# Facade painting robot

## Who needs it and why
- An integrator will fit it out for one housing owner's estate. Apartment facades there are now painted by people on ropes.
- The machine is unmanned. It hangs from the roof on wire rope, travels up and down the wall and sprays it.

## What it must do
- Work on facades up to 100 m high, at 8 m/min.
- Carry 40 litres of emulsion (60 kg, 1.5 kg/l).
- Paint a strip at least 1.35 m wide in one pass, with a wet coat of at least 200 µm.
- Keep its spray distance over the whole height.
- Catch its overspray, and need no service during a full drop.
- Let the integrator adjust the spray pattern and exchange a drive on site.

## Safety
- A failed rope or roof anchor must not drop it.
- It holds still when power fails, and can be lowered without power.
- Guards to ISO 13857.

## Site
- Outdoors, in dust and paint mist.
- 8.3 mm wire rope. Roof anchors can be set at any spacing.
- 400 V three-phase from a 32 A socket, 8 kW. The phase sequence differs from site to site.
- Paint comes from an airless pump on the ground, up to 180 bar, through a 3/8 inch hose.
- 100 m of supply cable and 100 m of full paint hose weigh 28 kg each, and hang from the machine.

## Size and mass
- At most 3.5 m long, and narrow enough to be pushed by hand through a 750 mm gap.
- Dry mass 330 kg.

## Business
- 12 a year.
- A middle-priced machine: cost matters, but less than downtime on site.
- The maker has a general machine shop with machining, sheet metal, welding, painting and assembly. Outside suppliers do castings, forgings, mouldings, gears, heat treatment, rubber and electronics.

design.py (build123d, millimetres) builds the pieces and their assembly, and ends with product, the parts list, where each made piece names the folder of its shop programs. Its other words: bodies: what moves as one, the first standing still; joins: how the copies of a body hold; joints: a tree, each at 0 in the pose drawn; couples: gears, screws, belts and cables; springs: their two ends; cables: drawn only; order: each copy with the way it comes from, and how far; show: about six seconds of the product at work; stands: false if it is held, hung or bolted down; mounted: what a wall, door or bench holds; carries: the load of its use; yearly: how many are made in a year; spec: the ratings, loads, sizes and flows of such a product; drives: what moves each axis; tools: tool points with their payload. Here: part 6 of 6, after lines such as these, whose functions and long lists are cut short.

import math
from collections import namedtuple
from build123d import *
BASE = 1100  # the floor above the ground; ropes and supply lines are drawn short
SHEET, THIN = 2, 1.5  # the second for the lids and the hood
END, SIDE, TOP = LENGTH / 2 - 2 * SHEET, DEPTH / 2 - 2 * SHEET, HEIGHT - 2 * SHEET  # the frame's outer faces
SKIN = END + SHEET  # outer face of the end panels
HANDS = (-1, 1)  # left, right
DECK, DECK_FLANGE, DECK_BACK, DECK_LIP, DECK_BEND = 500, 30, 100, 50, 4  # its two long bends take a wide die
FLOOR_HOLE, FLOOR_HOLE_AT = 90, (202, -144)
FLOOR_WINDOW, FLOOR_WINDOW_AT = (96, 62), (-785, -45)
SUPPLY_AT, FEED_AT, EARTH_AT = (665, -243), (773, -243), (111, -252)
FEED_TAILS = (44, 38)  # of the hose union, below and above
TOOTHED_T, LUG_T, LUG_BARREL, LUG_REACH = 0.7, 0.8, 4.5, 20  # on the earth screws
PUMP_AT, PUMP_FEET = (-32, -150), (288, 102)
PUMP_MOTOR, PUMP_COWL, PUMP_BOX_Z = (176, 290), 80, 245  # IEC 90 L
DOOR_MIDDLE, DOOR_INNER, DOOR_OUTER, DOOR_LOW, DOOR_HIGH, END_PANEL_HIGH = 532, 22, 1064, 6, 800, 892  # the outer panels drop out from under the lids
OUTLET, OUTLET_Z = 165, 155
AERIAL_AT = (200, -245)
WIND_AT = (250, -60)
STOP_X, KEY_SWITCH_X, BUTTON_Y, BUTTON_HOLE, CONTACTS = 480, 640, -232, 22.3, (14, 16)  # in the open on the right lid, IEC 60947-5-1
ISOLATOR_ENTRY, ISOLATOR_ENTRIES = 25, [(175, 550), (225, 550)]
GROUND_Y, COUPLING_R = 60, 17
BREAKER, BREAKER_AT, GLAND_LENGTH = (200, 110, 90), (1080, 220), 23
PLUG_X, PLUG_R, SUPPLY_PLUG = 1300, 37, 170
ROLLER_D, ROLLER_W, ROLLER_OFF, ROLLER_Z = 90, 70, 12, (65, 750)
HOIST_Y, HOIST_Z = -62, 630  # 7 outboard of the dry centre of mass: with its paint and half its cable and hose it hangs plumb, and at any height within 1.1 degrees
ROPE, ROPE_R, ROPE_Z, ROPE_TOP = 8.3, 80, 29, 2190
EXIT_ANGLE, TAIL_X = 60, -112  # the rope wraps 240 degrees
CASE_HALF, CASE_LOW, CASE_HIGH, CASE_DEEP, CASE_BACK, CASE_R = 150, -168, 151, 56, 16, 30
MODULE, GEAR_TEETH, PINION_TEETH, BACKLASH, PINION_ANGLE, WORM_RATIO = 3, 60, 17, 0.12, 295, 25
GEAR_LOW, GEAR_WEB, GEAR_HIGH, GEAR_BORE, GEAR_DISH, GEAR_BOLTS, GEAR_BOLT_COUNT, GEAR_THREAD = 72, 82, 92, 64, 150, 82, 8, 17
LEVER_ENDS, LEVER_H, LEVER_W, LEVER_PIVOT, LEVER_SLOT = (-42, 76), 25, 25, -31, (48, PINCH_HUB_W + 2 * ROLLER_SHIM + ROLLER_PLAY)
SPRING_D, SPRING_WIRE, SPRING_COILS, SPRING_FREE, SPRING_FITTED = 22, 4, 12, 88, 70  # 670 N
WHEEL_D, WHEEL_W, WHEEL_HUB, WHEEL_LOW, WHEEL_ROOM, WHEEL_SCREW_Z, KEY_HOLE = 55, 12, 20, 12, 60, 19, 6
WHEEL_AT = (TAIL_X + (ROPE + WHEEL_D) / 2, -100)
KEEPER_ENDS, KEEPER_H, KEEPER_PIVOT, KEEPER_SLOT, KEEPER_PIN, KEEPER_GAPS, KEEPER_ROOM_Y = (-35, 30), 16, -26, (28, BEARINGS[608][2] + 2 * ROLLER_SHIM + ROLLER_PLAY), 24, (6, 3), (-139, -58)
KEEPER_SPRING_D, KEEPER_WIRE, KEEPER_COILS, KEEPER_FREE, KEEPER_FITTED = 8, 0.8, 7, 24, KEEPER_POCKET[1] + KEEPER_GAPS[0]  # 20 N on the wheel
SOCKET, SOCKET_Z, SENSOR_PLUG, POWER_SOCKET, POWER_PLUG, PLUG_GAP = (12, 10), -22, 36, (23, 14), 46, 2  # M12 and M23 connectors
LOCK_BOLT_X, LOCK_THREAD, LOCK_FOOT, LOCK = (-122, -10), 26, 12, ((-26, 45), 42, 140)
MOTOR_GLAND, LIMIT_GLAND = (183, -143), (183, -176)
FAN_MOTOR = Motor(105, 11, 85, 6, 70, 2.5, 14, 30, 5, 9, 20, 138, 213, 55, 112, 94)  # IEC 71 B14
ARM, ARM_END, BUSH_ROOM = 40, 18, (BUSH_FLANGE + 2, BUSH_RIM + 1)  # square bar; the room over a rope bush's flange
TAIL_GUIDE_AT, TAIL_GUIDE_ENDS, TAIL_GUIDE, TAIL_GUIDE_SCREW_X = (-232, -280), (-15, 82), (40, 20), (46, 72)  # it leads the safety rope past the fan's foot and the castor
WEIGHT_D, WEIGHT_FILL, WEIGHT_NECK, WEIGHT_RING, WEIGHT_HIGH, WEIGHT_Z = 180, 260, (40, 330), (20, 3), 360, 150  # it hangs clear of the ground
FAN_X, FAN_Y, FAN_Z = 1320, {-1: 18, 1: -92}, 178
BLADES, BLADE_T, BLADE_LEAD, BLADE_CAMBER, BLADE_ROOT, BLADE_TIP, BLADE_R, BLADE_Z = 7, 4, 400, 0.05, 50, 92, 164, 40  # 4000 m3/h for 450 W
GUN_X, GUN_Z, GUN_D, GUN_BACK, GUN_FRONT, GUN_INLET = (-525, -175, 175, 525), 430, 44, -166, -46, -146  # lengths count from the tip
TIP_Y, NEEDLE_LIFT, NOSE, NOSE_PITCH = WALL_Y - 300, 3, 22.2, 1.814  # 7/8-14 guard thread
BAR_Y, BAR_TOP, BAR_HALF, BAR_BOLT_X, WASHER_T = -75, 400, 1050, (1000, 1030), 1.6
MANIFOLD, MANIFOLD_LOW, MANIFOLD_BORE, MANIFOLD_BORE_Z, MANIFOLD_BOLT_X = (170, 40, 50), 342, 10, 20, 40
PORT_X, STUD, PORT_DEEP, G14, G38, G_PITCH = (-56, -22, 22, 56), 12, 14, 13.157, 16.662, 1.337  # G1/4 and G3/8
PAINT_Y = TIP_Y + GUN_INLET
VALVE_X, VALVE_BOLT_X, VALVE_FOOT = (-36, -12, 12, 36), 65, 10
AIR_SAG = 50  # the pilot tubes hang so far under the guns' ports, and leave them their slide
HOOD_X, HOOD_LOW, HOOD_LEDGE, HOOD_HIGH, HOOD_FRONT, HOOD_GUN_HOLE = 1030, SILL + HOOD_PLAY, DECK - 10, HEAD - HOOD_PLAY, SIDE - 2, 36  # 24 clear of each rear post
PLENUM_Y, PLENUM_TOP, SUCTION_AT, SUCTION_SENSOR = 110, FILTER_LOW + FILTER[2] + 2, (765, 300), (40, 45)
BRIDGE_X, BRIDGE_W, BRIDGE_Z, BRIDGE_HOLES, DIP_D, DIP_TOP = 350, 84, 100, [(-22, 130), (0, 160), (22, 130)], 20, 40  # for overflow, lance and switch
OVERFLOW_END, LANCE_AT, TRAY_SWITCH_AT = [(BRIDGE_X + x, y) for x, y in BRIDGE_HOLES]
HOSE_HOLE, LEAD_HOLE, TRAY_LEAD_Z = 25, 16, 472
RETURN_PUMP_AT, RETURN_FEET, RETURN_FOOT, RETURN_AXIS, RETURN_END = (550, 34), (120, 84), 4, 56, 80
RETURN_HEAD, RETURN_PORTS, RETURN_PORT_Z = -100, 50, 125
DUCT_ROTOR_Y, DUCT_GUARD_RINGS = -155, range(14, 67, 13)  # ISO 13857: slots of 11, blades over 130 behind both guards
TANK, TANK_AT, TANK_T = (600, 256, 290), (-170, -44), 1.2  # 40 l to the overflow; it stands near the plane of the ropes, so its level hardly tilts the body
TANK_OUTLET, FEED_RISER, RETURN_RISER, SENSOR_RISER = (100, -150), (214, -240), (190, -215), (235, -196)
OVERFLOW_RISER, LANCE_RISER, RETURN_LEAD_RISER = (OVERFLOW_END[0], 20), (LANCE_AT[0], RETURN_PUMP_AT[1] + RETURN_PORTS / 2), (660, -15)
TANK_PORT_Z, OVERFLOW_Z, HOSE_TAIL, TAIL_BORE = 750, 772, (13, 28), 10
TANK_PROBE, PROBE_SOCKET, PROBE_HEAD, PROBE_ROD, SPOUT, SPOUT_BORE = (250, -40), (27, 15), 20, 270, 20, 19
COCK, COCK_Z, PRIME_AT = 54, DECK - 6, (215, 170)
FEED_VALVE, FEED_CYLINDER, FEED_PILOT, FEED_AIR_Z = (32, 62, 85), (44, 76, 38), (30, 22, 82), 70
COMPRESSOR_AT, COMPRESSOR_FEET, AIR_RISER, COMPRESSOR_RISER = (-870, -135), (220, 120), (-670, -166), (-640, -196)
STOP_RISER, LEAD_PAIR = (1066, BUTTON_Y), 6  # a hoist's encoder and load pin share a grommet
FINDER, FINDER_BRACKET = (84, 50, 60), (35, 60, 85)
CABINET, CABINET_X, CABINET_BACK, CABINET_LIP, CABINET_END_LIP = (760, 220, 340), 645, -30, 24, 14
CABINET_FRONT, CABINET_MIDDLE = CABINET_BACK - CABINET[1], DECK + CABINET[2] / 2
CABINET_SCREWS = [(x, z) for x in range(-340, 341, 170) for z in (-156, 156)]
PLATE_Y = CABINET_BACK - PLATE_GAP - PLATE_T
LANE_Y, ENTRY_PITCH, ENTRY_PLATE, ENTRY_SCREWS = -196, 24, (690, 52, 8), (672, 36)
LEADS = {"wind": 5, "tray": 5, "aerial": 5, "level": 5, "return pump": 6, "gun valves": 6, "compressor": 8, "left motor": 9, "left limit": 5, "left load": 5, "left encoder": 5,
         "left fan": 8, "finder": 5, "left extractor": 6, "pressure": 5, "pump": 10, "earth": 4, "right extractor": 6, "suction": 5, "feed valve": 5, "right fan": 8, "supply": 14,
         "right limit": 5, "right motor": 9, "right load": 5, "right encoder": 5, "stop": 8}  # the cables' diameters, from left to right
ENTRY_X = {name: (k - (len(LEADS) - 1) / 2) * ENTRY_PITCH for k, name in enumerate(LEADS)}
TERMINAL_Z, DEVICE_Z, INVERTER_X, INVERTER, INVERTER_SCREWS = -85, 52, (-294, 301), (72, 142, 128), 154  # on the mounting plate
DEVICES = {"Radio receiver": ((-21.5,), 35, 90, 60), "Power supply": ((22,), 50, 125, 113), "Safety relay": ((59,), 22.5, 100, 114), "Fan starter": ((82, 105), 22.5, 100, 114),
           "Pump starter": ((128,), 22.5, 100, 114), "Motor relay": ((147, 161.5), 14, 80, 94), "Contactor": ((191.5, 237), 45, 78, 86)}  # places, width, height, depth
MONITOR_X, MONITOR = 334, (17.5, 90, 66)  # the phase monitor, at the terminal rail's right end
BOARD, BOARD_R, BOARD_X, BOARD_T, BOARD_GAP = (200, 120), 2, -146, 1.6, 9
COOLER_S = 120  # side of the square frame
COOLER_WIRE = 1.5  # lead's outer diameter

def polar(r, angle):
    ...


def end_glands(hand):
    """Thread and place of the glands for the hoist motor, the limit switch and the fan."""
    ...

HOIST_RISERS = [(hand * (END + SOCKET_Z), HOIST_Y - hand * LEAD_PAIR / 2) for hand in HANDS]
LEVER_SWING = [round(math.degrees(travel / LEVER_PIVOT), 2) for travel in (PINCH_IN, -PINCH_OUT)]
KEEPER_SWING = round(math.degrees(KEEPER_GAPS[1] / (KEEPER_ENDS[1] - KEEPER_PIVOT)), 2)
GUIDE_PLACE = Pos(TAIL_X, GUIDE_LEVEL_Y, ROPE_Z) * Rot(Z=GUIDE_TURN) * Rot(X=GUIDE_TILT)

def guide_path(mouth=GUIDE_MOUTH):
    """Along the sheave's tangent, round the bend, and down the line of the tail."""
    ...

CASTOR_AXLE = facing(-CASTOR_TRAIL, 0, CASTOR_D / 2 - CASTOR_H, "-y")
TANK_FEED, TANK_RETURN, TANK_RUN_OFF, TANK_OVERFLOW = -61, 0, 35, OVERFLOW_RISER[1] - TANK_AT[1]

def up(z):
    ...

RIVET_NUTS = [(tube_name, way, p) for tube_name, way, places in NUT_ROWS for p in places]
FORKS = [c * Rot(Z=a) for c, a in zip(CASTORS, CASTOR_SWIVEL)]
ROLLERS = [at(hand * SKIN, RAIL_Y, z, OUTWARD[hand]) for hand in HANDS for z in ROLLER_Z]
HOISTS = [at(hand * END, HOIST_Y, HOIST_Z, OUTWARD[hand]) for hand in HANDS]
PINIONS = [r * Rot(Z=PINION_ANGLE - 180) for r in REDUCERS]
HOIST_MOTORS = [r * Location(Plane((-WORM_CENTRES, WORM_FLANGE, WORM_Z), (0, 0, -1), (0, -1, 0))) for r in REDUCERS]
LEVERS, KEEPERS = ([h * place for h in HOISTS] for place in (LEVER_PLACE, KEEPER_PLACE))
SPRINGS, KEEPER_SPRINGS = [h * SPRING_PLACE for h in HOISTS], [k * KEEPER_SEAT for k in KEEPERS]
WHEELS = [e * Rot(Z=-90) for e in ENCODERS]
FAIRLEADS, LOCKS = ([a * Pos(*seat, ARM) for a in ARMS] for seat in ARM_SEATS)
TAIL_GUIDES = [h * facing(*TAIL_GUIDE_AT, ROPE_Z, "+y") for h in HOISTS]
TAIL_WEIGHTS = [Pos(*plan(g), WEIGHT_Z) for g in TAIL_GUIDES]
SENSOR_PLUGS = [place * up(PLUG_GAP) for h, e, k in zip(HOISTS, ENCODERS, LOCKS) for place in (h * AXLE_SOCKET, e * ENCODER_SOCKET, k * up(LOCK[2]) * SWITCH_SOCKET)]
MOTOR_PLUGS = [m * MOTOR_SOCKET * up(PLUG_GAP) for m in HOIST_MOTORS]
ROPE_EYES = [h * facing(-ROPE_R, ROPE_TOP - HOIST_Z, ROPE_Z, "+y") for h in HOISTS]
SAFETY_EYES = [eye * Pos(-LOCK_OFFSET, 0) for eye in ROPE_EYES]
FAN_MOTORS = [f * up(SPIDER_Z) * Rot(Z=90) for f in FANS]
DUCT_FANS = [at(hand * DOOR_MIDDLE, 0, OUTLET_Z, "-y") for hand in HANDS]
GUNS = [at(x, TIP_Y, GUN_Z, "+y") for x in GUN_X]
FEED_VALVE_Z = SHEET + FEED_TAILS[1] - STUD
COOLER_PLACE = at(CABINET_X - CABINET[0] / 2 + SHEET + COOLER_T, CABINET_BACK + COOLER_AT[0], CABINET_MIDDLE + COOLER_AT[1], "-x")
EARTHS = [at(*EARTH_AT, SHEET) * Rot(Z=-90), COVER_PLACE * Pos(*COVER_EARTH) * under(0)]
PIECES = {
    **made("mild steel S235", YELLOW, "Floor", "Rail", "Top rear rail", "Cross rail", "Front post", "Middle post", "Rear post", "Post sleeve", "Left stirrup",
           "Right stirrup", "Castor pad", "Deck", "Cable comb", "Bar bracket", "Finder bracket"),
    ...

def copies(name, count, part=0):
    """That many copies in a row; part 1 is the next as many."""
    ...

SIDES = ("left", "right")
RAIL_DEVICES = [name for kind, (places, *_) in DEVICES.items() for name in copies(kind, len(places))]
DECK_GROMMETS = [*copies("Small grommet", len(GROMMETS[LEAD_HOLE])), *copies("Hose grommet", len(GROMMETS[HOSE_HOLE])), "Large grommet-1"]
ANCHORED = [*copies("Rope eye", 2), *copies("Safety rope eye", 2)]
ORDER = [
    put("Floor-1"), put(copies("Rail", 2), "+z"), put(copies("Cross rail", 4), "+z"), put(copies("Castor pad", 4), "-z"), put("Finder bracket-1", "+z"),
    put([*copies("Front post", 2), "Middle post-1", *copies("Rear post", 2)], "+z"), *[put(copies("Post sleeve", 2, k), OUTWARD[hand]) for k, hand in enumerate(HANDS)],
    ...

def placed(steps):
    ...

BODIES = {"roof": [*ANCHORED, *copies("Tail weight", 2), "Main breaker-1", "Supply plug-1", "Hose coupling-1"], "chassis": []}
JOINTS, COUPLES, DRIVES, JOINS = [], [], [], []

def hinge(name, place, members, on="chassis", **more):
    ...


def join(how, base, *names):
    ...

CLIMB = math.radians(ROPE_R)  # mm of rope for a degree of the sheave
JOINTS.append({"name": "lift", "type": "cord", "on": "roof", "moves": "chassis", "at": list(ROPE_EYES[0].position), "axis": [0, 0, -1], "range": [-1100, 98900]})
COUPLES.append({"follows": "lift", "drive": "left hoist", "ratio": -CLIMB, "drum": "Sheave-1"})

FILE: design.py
for k, side in enumerate(SIDES):
    n = k + 1
    hinge(f"{side} hoist", HOISTS[k] * up(ROPE_Z), [f"Sheave-{n}", f"Sheave gear-{n}", *copies("Gear bolt", GEAR_BOLT_COUNT, k), *copies("Sheave bearing outer", 2, k)])
    hinge(f"{side} pinion", PINIONS[k] * up(GEAR_LOW), [f"{name}-{n}" for name in ("Pinion shaft", "Key", "Case bearing inner", "Cover bearing inner", "Worm wheel")])
    hinge(f"{side} hoist rotor", HOIST_MOTORS[k], [f"{name}-{n}" for name in ("Hoist rotor", "Worm", "Worm screw", "Input bearing inner", "Foot bearing inner")])
    # Their springs hold lever and keeper on the rope.
    hinge(f"{side} lever", LEVERS[k] * Pos(LEVER_PIVOT, 0), [f"Pressure lever-{n}", f"Pinch pin-{n}", *copies("Pinch bearing inner", 2, k), *copies("Pinch shim", 3, k)],
          range=LEVER_SWING, holds_by="load")
    hinge(f"{side} keeper", KEEPERS[k] * Pos(KEEPER_PIVOT, 0), [f"Keeper-{n}", f"Keeper pin-{n}", f"Keeper bearing inner-{n}", *copies("Keeper shim", 2, k)],
          range=[-KEEPER_SWING, KEEPER_SWING], holds_by="load")
    hinge(f"{side} pinch roller", LEVERS[k], [f"Pinch roller-{n}", *copies("Pinch bearing outer", 2, k)], on=f"{side} lever")
    hinge(f"{side} keeper roller", KEEPERS[k], [f"Keeper bearing outer-{n}"], on=f"{side} keeper")
    hinge(f"{side} measuring wheel", WHEELS[k], [f"Measuring wheel-{n}", f"Encoder shaft-{n}", f"Set screw-{n}"])
    hinge(f"{side} fan", FAN_MOTORS[k], [f"Fan rotor-{n}", f"Impeller hub-{n}", f"Hub washer-{n}", f"Hub screw-{n}", *copies("Impeller blade", BLADES, k)])
    hinge(f"{side} extractor", DUCT_FANS[k] * up(-DUCT_ROTOR_Y), [f"Duct rotor-{n}"])
    COUPLES += [{"follows": f"{side} pinion", "drive": f"{side} hoist", "ratio": -GEAR_TEETH / PINION_TEETH, "between": [f"Pinion shaft-{n}", f"Sheave gear-{n}"]},
                {"follows": f"{side} hoist rotor", "drive": f"{side} pinion", "ratio": -WORM_RATIO, "between": [f"Worm-{n}", f"Worm wheel-{n}"], "unit": True}]
    # 7.4 N m x 25 x 60 / 17 at 0.68 efficiency, half as much again from the inverter; 16 rpm is 8 m/min
    DRIVES += [{"joint": f"{side} hoist", "by": [f"Hoist motor-{n}", f"Hoist rotor-{n}"], "rated": 440, "peak": 660, "speed": 96, "brake": True},
               {"joint": f"{side} fan", "by": [f"Fan motor-{n}", f"Fan rotor-{n}"], "rated": 1.88, "peak": 4, "speed": 16800},
               {"joint": f"{side} extractor", "by": [f"Duct motor-{n}", f"Duct rotor-{n}"], "rated": 0.12, "peak": 0.18, "speed": 15000}]
    join("press", f"Hoist case-{n}", f"Rope bush-{n}", f"Stop pin-{n}", *copies("Dowel", 2, 2 * k))
    join("press", f"Fairlead-{n}", f"Rope bush-{n + 2}")
    join("press", f"Lock arm-{n}", f"Fairlead-{n}", f"Rope bush-{n + 4}")
    join("press", f"Tail guide-{n}", f"Rope bush-{n + 6}")
    join("press", f"Gear case-{n}", f"Shaft seal-{n}", *copies("Dowel", 2, 2 * k + 1))
    join("press", f"Pinch roller-{n}", *copies("Pinch bearing outer", 2, k))
    join("press", f"Keeper pin-{n}", f"Keeper-{n}", f"Keeper bearing inner-{n}")
    join("press", f"Sheave-{n}", *copies("Sheave bearing outer", 2, k))
    join("press", f"Pinion shaft-{n}", f"Case bearing inner-{n}", f"Cover bearing inner-{n}")
    join("press", f"Worm-{n}", f"Input bearing inner-{n}", f"Foot bearing inner-{n}")
    join("press", f"Hoist cover-{n}", f"Oil seal-{2 * k + 1}", f"End cap-{n}")
    join("press", f"Motor flange-{n}", f"Oil seal-{2 * k + 2}")
    join("press", f"Pinch pin-{n}", f"Pressure lever-{n}", *copies("Pinch bearing inner", 2, k))
    join("weld", f"Fan drum-{n}", *copies("Fan rim", 2, k), *copies("Fan foot", 2, k), *copies("Foot web", 2, k), f"Motor spider-{n}")  # TIG
    for j in (0, 1):
        join("weld", f"Fan foot-{2 * k + j + 1}", f"Foot web-{2 * k + j + 1}", *[f"Weld nut-{4 * k + j + 1 + 2 * i}" for i in (0, 1)])
    join("weld", f"Hood side-{n}", f"Hood flange-{n}", "Plenum-1", "Drain tray-1")  # TIG, tight
    join("snap", f"Fan drum-{n}", f"Drum grommet-{n}")
    join("weld", f"{side.title()} stirrup-1", f"Front post-{n}", f"Rear post-{n}", f"Cross rail-{n}", f"Cross rail-{n + 4}", f"Bar bracket-{n}", "Deck-1", *copies("Hoist nut", 4, k))  # MIG
    join("weld", f"Front post-{n}", "Rail-1", "Rail-3")
    join("weld", f"Rear post-{n}", "Rail-2", "Top rear rail-1", *copies("Post sleeve", 2, k))
for n in (1, 2, 3):
    join("rests", f"Filter box-{n}", f"Filter cassette-{n}")
for k in range(4):
    n = k + 1
    hinge(f"castor swivel {n}", FORKS[k], [f"Castor fork-{n}"])
    hinge(f"castor wheel {n}", FORKS[k] * CASTOR_AXLE, [f"Castor wheel-{n}"], on=f"castor swivel {n}")
    hinge(f"wall roller {n}", ROLLERS[k] * up(ROLLER_OFF + ROLLER_W / 2), [f"Wall roller-{n}", *copies("Roller bearing outer", 2, k)])
    BODIES[f"needle {n}"] = [f"Gun needle-{n}"]
    JOINTS.append({"name": f"needle {n}", "type": "slide", "on": "chassis", "moves": f"needle {n}", "at": list((GUNS[k] * up(GUN_BACK)).position), "axis": [0, -1, 0], "range": [0, NEEDLE_LIFT]})
    DRIVES.append({"joint": f"needle {n}", "by": [f"Spray gun-{n}", f"Gun needle-{n}"], "rated": 470, "peak": 550, "speed": 60})  # a 32 mm piston at 6 and 7 bar, before its closing spring
    join("press", f"Wall roller-{n}", *copies("Roller bearing outer", 2, k))
    join("snap", f"Roller axle-{n}", f"Circlip-{n}")
hinge("cooler", COOLER_PLACE, ["Cooler rotor-1"])  # it runs whenever there is 24 V, and is no axis of the controller
join("weld", "Floor-1", *copies("Rail", 2), *copies("Cross rail", 4), *copies("Castor pad", 4), "Finder bracket-1")  # MIG stitches
for rail in copies("Rail", 2):
    join("weld", rail, *copies("Cross rail", 4))
for rail in ("Rail-3", "Top rear rail-1"):
    join("weld", rail, *copies("Cross rail", 7)[4:])
join("weld", "Middle post-1", "Rail-1", "Rail-3", "Deck-1")
join("weld", "Deck-1", *copies("Cable comb", 3))
join("weld", "Hood-1", *copies("Hood side", 2), "Plenum-1", "Drain tray-1")  # TIG, tight
join("weld", "Drain tray-1", "Plenum-1", "Tray bridge-1")  # TIG, tight
join("weld", "Plenum-1", *copies("Filter box", 3), "Tray bridge-1")  # TIG stitches
join("weld", "Paint tank-1", *copies("Tank side", 2), "Tank bottom-1", "Filler neck-1", "Probe socket-1", *copies("Hose tail", 4))  # TIG, tight
join("weld", "Tank bottom-1", *copies("Tank side", 2), "Tank nipple-1")  # TIG, tight
join("press", "Filler neck-1", "Filler cap-1")
join("weld", "Cabinet shell-1", *copies("Cabinet end", 2))  # TIG
for k, (tube_name, _, _) in enumerate(RIVET_NUTS):
    join("crimp", tube_name, f"Rivet nut-{k + 1}")
join("press", "Deck-1", *copies("Deck nut", 12))
join("press", "Cabinet shell-1", *copies("Cabinet lip nut", len(CABINET_SCREWS)), *copies("Cabinet foot nut", 4), *copies("Plate standoff", 4))
join("press", "Mounting plate-1", *copies("Board standoff", 6), *copies("Plate nut", 10))
join("clamp", "Device rail-1", *RAIL_DEVICES)
join("clamp", "Terminal rail-1", "Terminal row-1", "Phase monitor-1")
join("snap", "Deck-1", *DECK_GROMMETS)
join("snap", "Hood-1", *copies("Hood grommet", 2), "Lead grommet-1")
join("snap", "Tray bridge-1", *copies("Hood grommet", 5)[2:])
join("press", "Hood grommet-4", "Suction lance-1")
join("press", "Hood grommet-5", "Tray switch-1")
join("glue", "Hood-1", *copies("Duct collar", 2))
join("glue", "Cabinet cover-1", "Cabinet gasket-1")
for k in range(4):
    join("clamp", f"Spray gun-{k + 1}", f"Gun clamp-{k + 1}")
    join("press", f"Spray gun-{k + 1}", f"Slot cover-{k + 1}")
BODIES["chassis"] = [name for name in placed(ORDER) if not any(name in members for members in BODIES.values())]

# ---------------------------------------------------------------- Ropes, cables and hoses


def run(d, *corners):
    """Points along straight runs on the chassis, with bends of a little over three diameters' radius."""
    corners = [Vector(c) + Vector(0, 0, BASE) for c in corners]
    ways = [(b - a).normalized() for a, b in zip(corners, corners[1:])]
    points = [(corners[0], ways[0])]
    for corner, a, b in zip(corners[1:], ways, ways[1:]):
        reach = 3.1 * d * math.tan(math.radians(a.get_angle(b)) / 2)
        points += [(corner - a * reach, a), (corner + b * reach, b)] if reach > 0.01 else []
    return [["chassis", list(p), list(w)] for p, w in [*points, (corners[-1], ways[-1])]]


def line(d, finish, *corners):
    return {"d": d, "finish": finish, "through": run(d, *corners)}


def on_hoist(k, *points):
    return [tuple((HOISTS[k] * Pos(*p)).position - Vector(0, 0, BASE)) for p in points]


def rope(k):
    """The working rope: down through the fairlead, round the sheave, through the guide over the load rope, past the measuring wheel and out of the tail tube."""
    def point(place, p, way):
        return ["chassis", list((place * Pos(p)).position), list((place * Pos(way)).position - place.position)]

    hoist, guide, down = HOISTS[k], guide_path(), (0, -1, 0)
    through = [point(hoist, (-ROPE_R, CASE_HIGH + LOCK[2], ROPE_Z), down),
               *[point(hoist, (*polar(ROPE_R, a), ROPE_Z), (*polar(1, a + 90), 0)) for a in range(-180, EXIT_ANGLE + 1, 30)],
               *[point(hoist * GUIDE_PLACE, guide @ (step / 12), guide % (step / 12)) for step in range(13)],
               *[point(hoist, (TAIL_X, y, ROPE_Z), down) for y in (WHEEL_AT[1], CASE_LOW, -HOIST_Z)]]
    return {"d": ROPE, "finish": "zinc steel", "through": [["roof", list(ROPE_EYES[k].position), [0, 0, -1]], *through, ["roof", [*through[-1][1][:2], ROPE], [0, 0, -1]]]}


def safety_rope(k):
    """From its own eye straight through the lock, past the hoist, and through the tail guide to its weight"""
    stations = [("roof", SAFETY_EYES[k]), *[("chassis", LOCKS[k] * up(z)) for z in (LOCK[2], -ARM)],
                *[("chassis", TAIL_GUIDES[k] * up(-s * TAIL_GUIDE[1] / 2)) for s in HANDS], ("roof", TAIL_WEIGHTS[k] * up(WEIGHT_HIGH))]
    return {"d": ROPE, "finish": "zinc steel", "through": [[body, list(place.position), [0, 0, -1]] for body, place in stations]}


def from_ground(d, finish, place, height, *corners, start=()):
    ground = [["roof", [place[0], GROUND_Y, height], [0, -1, 0]], ["roof", [place[0], place[1] + 100, height], [0, -1, 0]], ["roof", [*place, height + 100], [0, 0, 1]]]
    return {"d": d, "finish": finish, "through": [*start, *ground, *run(d, (*place, -60), *corners)]}


def along_the_wall(*xs):
    """Points of the supply cable where it lies on the ground, from the plug on."""
    return [["roof", [x, BREAKER_AT[1], PLUG_R], [-1, 0, 0]] for x in xs]


TERMINAL_HEIGHT, TERMINAL_FRONT = CABINET_MIDDLE + TERMINAL_Z, PLATE_Y - 55


def terminal(name, lane):
    """From the terminal row down through the entry plate to a lane under the deck."""
    x = CABINET_X + ENTRY_X[name]
    return [(x, TERMINAL_FRONT, TERMINAL_HEIGHT), (x, LANE_Y, TERMINAL_HEIGHT), (x, LANE_Y, lane)]


def lead(name, lane, x, *corners, finish="black rubber"):
    return line(LEADS[name], finish, *terminal(name, lane), (x, LANE_Y, lane), *corners)


def cross_lead(name, lane, *corners):
    """One that leaves the lanes at once, toward the hood."""
    return line(LEADS[name], "black rubber", *terminal(name, lane), *corners)


def into(plug, length, straight):
    """The last corner of a lead, and its end in a plug."""
    return [tuple((plug * up(z)).position - Vector(0, 0, BASE)) for z in (length + straight, length)]


def motor_lead(k):
    return [*on_hoist(k, (*MOTOR_GLAND, 65), (170, -35, 140)), *into(MOTOR_PLUGS[k], POWER_PLUG, 28)]


def limit_lead(k):
    return [*on_hoist(k, (*LIMIT_GLAND, 50), (200, -135, 45), (160, -90, 42), (160, CASE_HIGH + 50, 42), (-97, CASE_HIGH + 50, 58)), *into(SENSOR_PLUGS[3 * k + 2], SENSOR_PLUG, 19)]


def sensor_leads(k, load_lane, encoder_lane):
    """Up through one grommet to the load pin and the encoder."""
    x, encoder_y = HOIST_RISERS[k][0], HOIST_Y - HANDS[k] * LEAD_PAIR
    _, load = into(SENSOR_PLUGS[3 * k], SENSOR_PLUG, 0)
    _, encoder = into(SENSOR_PLUGS[3 * k + 1], SENSOR_PLUG, 0)
    return [lead(f"{SIDES[k]} load", load_lane, x, (x, HOIST_Y, load_lane), load),
            lead(f"{SIDES[k]} encoder", encoder_lane, x, (x, encoder_y, encoder_lane), (x, encoder_y, encoder[2]), encoder)]


def gland_at(hand, k, x):
    return (hand * x, *end_glands(hand)[k][1])


def riser(x, depth, low):
    """A bundle in the cabinet, from the terminal row up to a device."""
    start = TERMINAL_HEIGHT + (25 if depth < 39 else 22.5)
    return line(6, "blue plastic", (CABINET_X + x, PLATE_Y - depth, start), (CABINET_X + x, PLATE_Y - depth, CABINET_MIDDLE + DEVICE_Z - low))

def monitor_lead():
    """A bundle from under the terminal row to the phase monitor: the three phases and its contact."""
    x, y, low = CABINET_X + MONITOR_X, PLATE_Y - 42, TERMINAL_HEIGHT - MONITOR[1] / 2
    clamp, loop = x - 40, low - 22
    return line(6, "blue plastic", (clamp, y, TERMINAL_HEIGHT - 22.5), (clamp, y, loop), (x, y, loop), (x, y, low))


def cooler_lead():
    """A two-core cable from the 24 V terminals to the fan's own leads."""
    x, y, z = (COOLER_PLACE * Pos(0, -COOLER_S / 2 - 12, COOLER_WIRE / 2)).position - Vector(0, 0, BASE)
    clamp = CABINET_X + ENTRY_X["wind"] - 7
    return line(5, "black rubber", (clamp, TERMINAL_FRONT, TERMINAL_HEIGHT), (clamp, y, TERMINAL_HEIGHT), (x, y, z - 22), (x, y, z))


FAN_BOX_X, DUCT_BOX_Z, GUN_AIR = FAN_X - FAN_MOTOR.box_top, OUTLET_Z + 118, (TIP_Y + GUN_BACK - 12, GUN_Z + 13)
TANK_END, MANIFOLD_Z = TANK_AT[0] + TANK[0] / 2 + HOSE_TAIL[1], MANIFOLD_LOW + MANIFOLD_BORE_Z
END_GAP_X, COIL_X, PRIME_Y = HOOD_X + 16, FEED_AT[0] + FEED_CYLINDER[1] - FEED_PILOT[0] / 2, PUMP_AT[1] - 65
FEED_AIR, CONTACTS_Z, OVER_PLENUM = (FEED_AT[0] + FEED_CYLINDER[1] + 4, FEED_AT[1], FEED_VALVE_Z + FEED_AIR_Z), TOP - 25, PLENUM_TOP + 28
RETURN_OUT, RETURN_IN = ((RETURN_PUMP_AT[0] + RETURN_HEAD, RETURN_PUMP_AT[1] + s * RETURN_PORTS / 2) for s in HANDS)
BREAKER_OUT, BREAKER_IN = (BREAKER_AT[0] + s * (BREAKER[0] / 2 + GLAND_LENGTH) for s in HANDS)
EARTH_WIRE, SUPPLY_CABLE, AIR_TUBE = "#9bb030 plastic", "#3a3d3a rubber", "#40a0e0 plastic"
FLOOR_LUG, COVER_LUG = (tuple((p * Pos(0, LUG_REACH, TOOTHED_T + LUG_BARREL / 2)).position - Vector(0, 0, BASE)) for p in EARTHS)
PROBE = (TANK_AT[0] + TANK_PROBE[0], TANK_AT[1] + TANK_PROBE[1])
# Supply rails:
#   400 V three-phase, 20 A, of which the loads take 14.9: plug and main breaker on the ground, 100 m of cable, isolator on the right end, terminal row, two contactors in series,
#     then inverters, starters and relays. Nothing aloft is reset by hand: after a trip or a lost phase, inverters, starters and safety relay are reset by radio.
#     The cable is a PUR hoist cable 5 x 2.5 mm2 for free hanging, with an aramid braid rated 2 kN in its sheath; the braid carries its 275 N, not the cores. Its earth core
#     goes to the earth terminals; they bond the rail and cabinet, and feed the earth screws of frame and cabinet cover, and every motor. The paint hoses conduct and earth the guns.
#   24 V, 10 A: power supply (ahead of the contactors). The board's 5 A fuse feeds brakes, valves and sensors; behind it J6 and J10 each have a 0.3 A resettable fuse, and the valves
#     one of 1.1 A, so a chafed lead takes only its own branch. Relay, receiver, range finder, suction sensor and the cabinet's fan (0.2 A, always on) each have a 0.5 A fuse terminal.
#   5 V: one regulator on the board for its controller (0.1 A), and a second, short-circuit proof, for the encoders (0.1 A).
# Loads and inputs, each through the terminal row:
#   hoist motors, 2.6 A (3.9 A peak): an inverter each, 4 x 1 mm2; their brakes, 1.25 A: board outputs J3 and J4, fed through the safety relay on J8, 2 x 0.5 mm2 in the same cable.
#     Each inverter's brake relay is in series there, so a trip or a shorted output can't hold a brake off; the board reads both brake voltages back.
#   thrust fans: a fan starter each, set to 1.4 A;  pump: its starter, set to 4.8 A. Their fault contacts lie in series on J6, and the board then shuts the guns; J2 resets them
#   230 V, through 4 A fuse terminals: extractors and return pump, 3 x 0.3 A: motor relay 1;  compressor, 1.2 A: motor relay 2, on with the contactors
#   gun valves, 4 x 83 mA, the starters and relay 1: board J2, fed through the safety relay too;  encoders: J5;  wind, pressure, tank level and tray switch: J6;
#     inverters, range finder, suction sensor and receiver: RS-485 on J7. A full tray shuts guns and feed, and a blinded filter or stopped extractor the guns
#   feed valve, 83 mA: board J9, fed through the safety relay and the tank's high-level switch
#   load pins and the first contact of each limit switch: board J10. Their contacts also break the inverters' direction inputs: 1.25 times the working load or the striker
#     blocks UP only, and a slack rope DOWN only, so the robot can always be driven clear. The key switch bridges both slack contacts while it is held, to give slack or unreeve
#   stop button, the receiver's watchdog and the second contact of each limit switch: in series into the safety relay, which drops both contactors and the feed of brakes and
#     valves, and reports on J6. The receiver's hold-to-run LOWER contacts, at creep speed, bridge these two limit contacts and the slack contacts, while UP stays blocked
#   phase monitor: on three 0.5 A fuse terminals ahead of the contactors, with its contact in series with the stop button, so the thrust fans and the pump can't run backward.
#     Where a site's socket has the other sequence, two pins of the plug are turned round
CABLES = [
    rope(0), rope(1), safety_rope(0), safety_rope(1),
    {"d": LEADS["supply"], "finish": SUPPLY_CABLE, "through": along_the_wall(PLUG_X, BREAKER_IN)},
    from_ground(LEADS["supply"], SUPPLY_CABLE, SUPPLY_AT, PLUG_R, (*SUPPLY_AT, 70), (SUPPLY_AT[0], -130, 70), (END_GAP_X, -130, 70), (END_GAP_X, ISOLATOR_ENTRIES[1][0], 70),
                (END_GAP_X, *ISOLATOR_ENTRIES[1]), (SKIN + 4, *ISOLATOR_ENTRIES[1]), start=along_the_wall(BREAKER_OUT, SUPPLY_AT[0] + BREAKER_AT[1] - GROUND_Y)),
    lead("supply", 290, END_GAP_X, (END_GAP_X, ISOLATOR_ENTRIES[0][0], 290), (END_GAP_X, *ISOLATOR_ENTRIES[0]), (SKIN + 4, *ISOLATOR_ENTRIES[0])),
    cross_lead("tray", 480, (TRAY_SWITCH_AT[0], -100, TRAY_LEAD_Z), (*TRAY_SWITCH_AT, TRAY_LEAD_Z), (*TRAY_SWITCH_AT, BRIDGE_Z + DIP_TOP)),
    cross_lead("return pump", 464, (CABINET_X + ENTRY_X["return pump"], -150, 476), (*RETURN_LEAD_RISER, 476), (*RETURN_LEAD_RISER, DECK + RETURN_AXIS),
               *[(x, RETURN_PUMP_AT[1], DECK + RETURN_AXIS) for x in (RETURN_LEAD_RISER[0], RETURN_PUMP_AT[0] + RETURN_END)]),
    cross_lead("suction", SUCTION_AT[1], (SUCTION_AT[0], -SUCTION_SENSOR[1], SUCTION_AT[1])),
    lead("wind", 480, SENSOR_RISER[0] + 7, (SENSOR_RISER[0] + 7, LANE_Y, 820), (*WIND_AT, 820), (*WIND_AT, TOP - 10)),
    lead("aerial", 472, SENSOR_RISER[0], (*SENSOR_RISER, 800), (*AERIAL_AT, 840), (*AERIAL_AT, TOP - 10)),
    lead("level", 464, SENSOR_RISER[0] - 7, (SENSOR_RISER[0] - 7, LANE_Y, 770), (200, PROBE[1], 845), (*PROBE, 845), (*PROBE, DECK + TANK[2] + PROBE_SOCKET[1] + PROBE_HEAD)),
    lead("gun valves", 455, 70, (70, BAR_Y, 450), (VALVE_X[-1] + 10, BAR_Y, 450)),
    lead("compressor", 445, COMPRESSOR_RISER[0], (*COMPRESSOR_RISER, 690), (COMPRESSOR_AT[0] + 150, LANE_Y, 690)),
    lead("left motor", 434, -940, gland_at(-1, 0, 1030), *motor_lead(0)),
    lead("left limit", 424, -940, gland_at(-1, 1, 1030), *limit_lead(0)),
    *sensor_leads(0, 416, 409),
    lead("left fan", 400, -960, (-960, LANE_Y, FAN_Z), gland_at(-1, 2, 960), gland_at(-1, 2, FAN_BOX_X)),
    lead("finder", 391, FLOOR_WINDOW_AT[0], (FLOOR_WINDOW_AT[0], LANE_Y, 130), (*FLOOR_WINDOW_AT, 130), (*FLOOR_WINDOW_AT, SHEET + 20 + FINDER[2])),
    lead("left extractor", 383, -DOOR_MIDDLE, (-DOOR_MIDDLE, LANE_Y, DUCT_BOX_Z)),
    lead("pressure", 375, -157, (-157, PAINT_Y, MANIFOLD_Z), (-MANIFOLD[0] / 2 - 55, PAINT_Y, MANIFOLD_Z)),
    lead("pump", 364, -120, (-120, LANE_Y, SHEET + PUMP_BOX_Z)),
    lead("earth", 350, FLOOR_LUG[0] + 20, (FLOOR_LUG[0] + 20, FLOOR_LUG[1], 350), (FLOOR_LUG[0] + 20, *FLOOR_LUG[1:]), FLOOR_LUG, finish=EARTH_WIRE),
    lead("right extractor", 330, DOOR_MIDDLE, (DOOR_MIDDLE, LANE_Y, DUCT_BOX_Z)),
    lead("feed valve", 140, COIL_X, (COIL_X, FEED_AT[1], 140), (COIL_X, FEED_AT[1], FEED_VALVE_Z + FEED_PILOT[2])),
    lead("right fan", FAN_Z, 980, gland_at(1, 2, 1030), gland_at(1, 2, FAN_BOX_X)),
    lead("right limit", 410, 1071, (1071, gland_at(1, 1, 0)[1], 410), gland_at(1, 1, 1071), *limit_lead(1)),
    lead("right motor", 425, 1062, (1062, 60, 425), gland_at(1, 0, 1062), *motor_lead(1)),
    *sensor_leads(1, 440, 448),
    lead("stop", 460, 1020, (*STOP_RISER, 460), (*STOP_RISER, 825), (1020, BUTTON_Y, CONTACTS_Z), (KEY_SWITCH_X + CONTACTS[0] / 2, BUTTON_Y, CONTACTS_Z)),  # 8 cores
    line(6, "black rubber", (KEY_SWITCH_X - CONTACTS[0] / 2, BUTTON_Y, CONTACTS_Z), (STOP_X + CONTACTS[0] / 2, BUTTON_Y, CONTACTS_Z)),  # 4 of them go on to the stop button
    *[riser(x, 42, high / 2) for places, _, high, _ in DEVICES.values() for x in places],
    *[riser(x + s * 20, 45, INVERTER[1] / 2) for x in INVERTER_X for s in HANDS],
    *[riser(BOARD_X + x, BOARD_GAP + BOARD_T + 4, BOARD[1] / 2 - 2) for x in (-72, -24, 24, 72)],
    monitor_lead(), cooler_lead(),
    line(4, EARTH_WIRE, (COVER_LUG[0], TERMINAL_FRONT, TERMINAL_HEIGHT), (COVER_LUG[0], -130, TERMINAL_HEIGHT), (COVER_LUG[0], -130, 640), (COVER_LUG[0], -165, 640),
         (COVER_LUG[0], -165, 545), (*COVER_LUG[:2], 545), COVER_LUG),  # its loop lets the cover come off
    # Paint: feed hose, feed valve, tank, cock, pump, filter, manifold, guns; the relief line returns to the tank, the tank overflows into the tray, and the return pump empties that.
    # The feed hose and the hoses after the pump are airless hose rated 230 bar; the last leave the guns their slide. The site's airless pump feeds at up to 180 bar:
    # the guns' 3.8 l/min through 100 m of 3/8 inch, and 100 m up, take 110 bar at 0.3 Pa s and 173 bar at 0.5.
    from_ground(16, "#d9a79a rubber", FEED_AT, COUPLING_R, (*FEED_AT, SHEET - FEED_TAILS[0])),
    line(16, "#d9a79a rubber", (*FEED_AT, FEED_VALVE_Z + FEED_VALVE[2]), (*FEED_AT, 310), (*FEED_RISER, 310), (*FEED_RISER, 560), (FEED_RISER[0], TANK_AT[1] + TANK_FEED, 660),
         (FEED_RISER[0], TANK_AT[1] + TANK_FEED, TANK_PORT_Z), (TANK_END, TANK_AT[1] + TANK_FEED, TANK_PORT_Z)),
    line(16, "white plastic", (TANK_END, OVERFLOW_RISER[1], OVERFLOW_Z), (*OVERFLOW_RISER, OVERFLOW_Z), (*OVERFLOW_RISER, OVER_PLENUM), (*OVERFLOW_END, OVER_PLENUM), (*OVERFLOW_END, BRIDGE_Z - 10)),
    line(16, "white plastic", (*LANCE_AT, BRIDGE_Z + DIP_TOP), (*LANCE_AT, OVER_PLENUM), (*LANCE_RISER, OVER_PLENUM), (*LANCE_RISER, 680), (*RETURN_IN, 680), (*RETURN_IN, DECK + RETURN_PORT_Z)),
    line(16, "white plastic", (*RETURN_OUT, DECK + RETURN_PORT_Z), (*RETURN_OUT, TANK_PORT_Z), *[(x, TANK_AT[1] + TANK_RUN_OFF, TANK_PORT_Z) for x in (380, TANK_END)]),
    line(22, "white plastic", (*TANK_OUTLET, COCK_Z - COCK), (*TANK_OUTLET, SHEET + 228)),
    line(16, "blue rubber", (*FLOOR_HOLE_AT, SHEET + 222), (*FLOOR_HOLE_AT, MANIFOLD_Z), (130, PAINT_Y, MANIFOLD_Z), (MANIFOLD[0] / 2 + 22, PAINT_Y, MANIFOLD_Z)),
    line(16, "white plastic", (PRIME_AT[0], PRIME_Y, PRIME_AT[1] + 15), (PRIME_AT[0], PRIME_Y, 215), (*RETURN_RISER, 270), (*RETURN_RISER, 560),
         (RETURN_RISER[0], TANK_AT[1] + TANK_RETURN, 640), *[(x, TANK_AT[1] + TANK_RETURN, TANK_PORT_Z) for x in (230, TANK_END)]),
    *[line(12, "blue rubber", (port, PAINT_Y, MANIFOLD_LOW - 22), (port, PAINT_Y, lane), (gun, PAINT_Y, lane), (gun, PAINT_Y, GUN_Z - 45))
      for gun, port, lane in zip(GUN_X, (PORT_X[1], PORT_X[0], PORT_X[3], PORT_X[2]), (265, 280, 280, 265))],
    # Pilot air, 6 bar: compressor, valve island, guns and feed valve.
    line(6, AIR_TUBE, (59, BAR_Y, BAR_TOP + 24), (80, BAR_Y, BAR_TOP + 24), (80, -36, BAR_TOP + 24), (80, -36, 56), (880, -36, 56), (880, -36, FEED_AIR[2]), (880, *FEED_AIR[1:]), FEED_AIR),
    line(6, AIR_TUBE, (COMPRESSOR_AT[0] + 164, AIR_RISER[1], 580), (*AIR_RISER, 580), (*AIR_RISER, 462), (-100, AIR_RISER[1], 462), (-100, BAR_Y, BAR_TOP + 24), (-59, BAR_Y, BAR_TOP + 24)),
    *[line(6, AIR_TUBE, (port, BAR_Y - 24, BAR_TOP + 20), (port, lane, BAR_TOP + 20), ((port + gun) / 2, lane, GUN_AIR[1] - AIR_SAG), (gun, lane, GUN_AIR[1]), (gun, *GUN_AIR))
      for gun, port, lane in zip(GUN_X, (VALVE_X[1], VALVE_X[0], VALVE_X[3], VALVE_X[2]), (-175, -167, -167, -175))],
]


def working(height, turns):
    """Both hoists at that height, the wall rollers rolled as far, and all four fans after so many turns."""
    return {**{f"{side} hoist": round(height / CLIMB) for side in SIDES}, **{f"{side} {fan}": way * 360 * turns for side in SIDES for fan, way in (("fan", 1), ("extractor", -1))},
            **{f"{side} measuring wheel": round(height / math.radians(WHEEL_D / 2)) for side in SIDES},
            **{f"wall roller {k + 1}": round(-HANDS[k // 2] * height / math.radians(ROLLER_D / 2)) for k in range(4)}}


product = {
    "name": "Facade painting robot",
    "yearly": 12,
    "pieces": PIECES,
    "bodies": BODIES,
    "joins": JOINS,
    "joints": JOINTS,
    "couples": COUPLES,
    "drives": DRIVES,
    "springs": [{"copy": f"{name} spring-{k + 1}", "from": [f"{side} {name.lower()}", list(seats[k].position)], "to": ["chassis", list((seats[k] * up(fitted)).position)]}
                for name, seats, fitted in (("Lever", SPRINGS, SPRING_FITTED), ("Keeper", KEEPER_SPRINGS, KEEPER_FITTED)) for k, side in enumerate(SIDES)],
    "tools": [
        {"on": "Gun bar-1", "at": [0, TIP_Y, BASE + GUN_Z], "payload_kg": 0},
        {"on": "Tank bottom-1", "at": [*TANK_AT, BASE + DECK + TANK[2] / 2], "payload_kg": 60},  # 40 l of paint
        {"on": "Supply gland-1", "at": [*SUPPLY_AT, BASE], "payload_kg": 28},  # 100 m of cable
        {"on": "Feed union-1", "at": [*FEED_AT, BASE], "payload_kg": 28},  # 100 m of full hose
    ],
    "cables": CABLES,
    "order": ORDER,
    "show": [
        {"move": working(600, 4), "seconds": 2},  # climb
        {"move": {**working(600, 5), **{f"needle {n}": NEEDLE_LIFT for n in range(1, 5)}}, "seconds": 0.4},
        {"move": working(-300, 12), "seconds": 3.2, "steady": True},  # paint on the way down
        {"move": {**working(-300, 13), **{f"needle {n}": 0 for n in range(1, 5)}}, "seconds": 0.4},
    ],
    "stands": False,
    "mounted": ANCHORED,
    "carries": [{"on": ["Tank bottom-1"], "newtons": 600}],
    "spec": {
        "grams": 330000,
        "volts": 400,
        "watts": 8000,
        "flows": [{"of": "paint", "bar": 200, "in": list((GUNS[0] * Pos(0, 40, GUN_INLET)).position), "out": list((GUNS[0] * up(-2)).position),
                   "open": {"needle 1": NEEDLE_LIFT}, "shut": {"needle 1": 0}, "bore": 1.5}],
    },
}
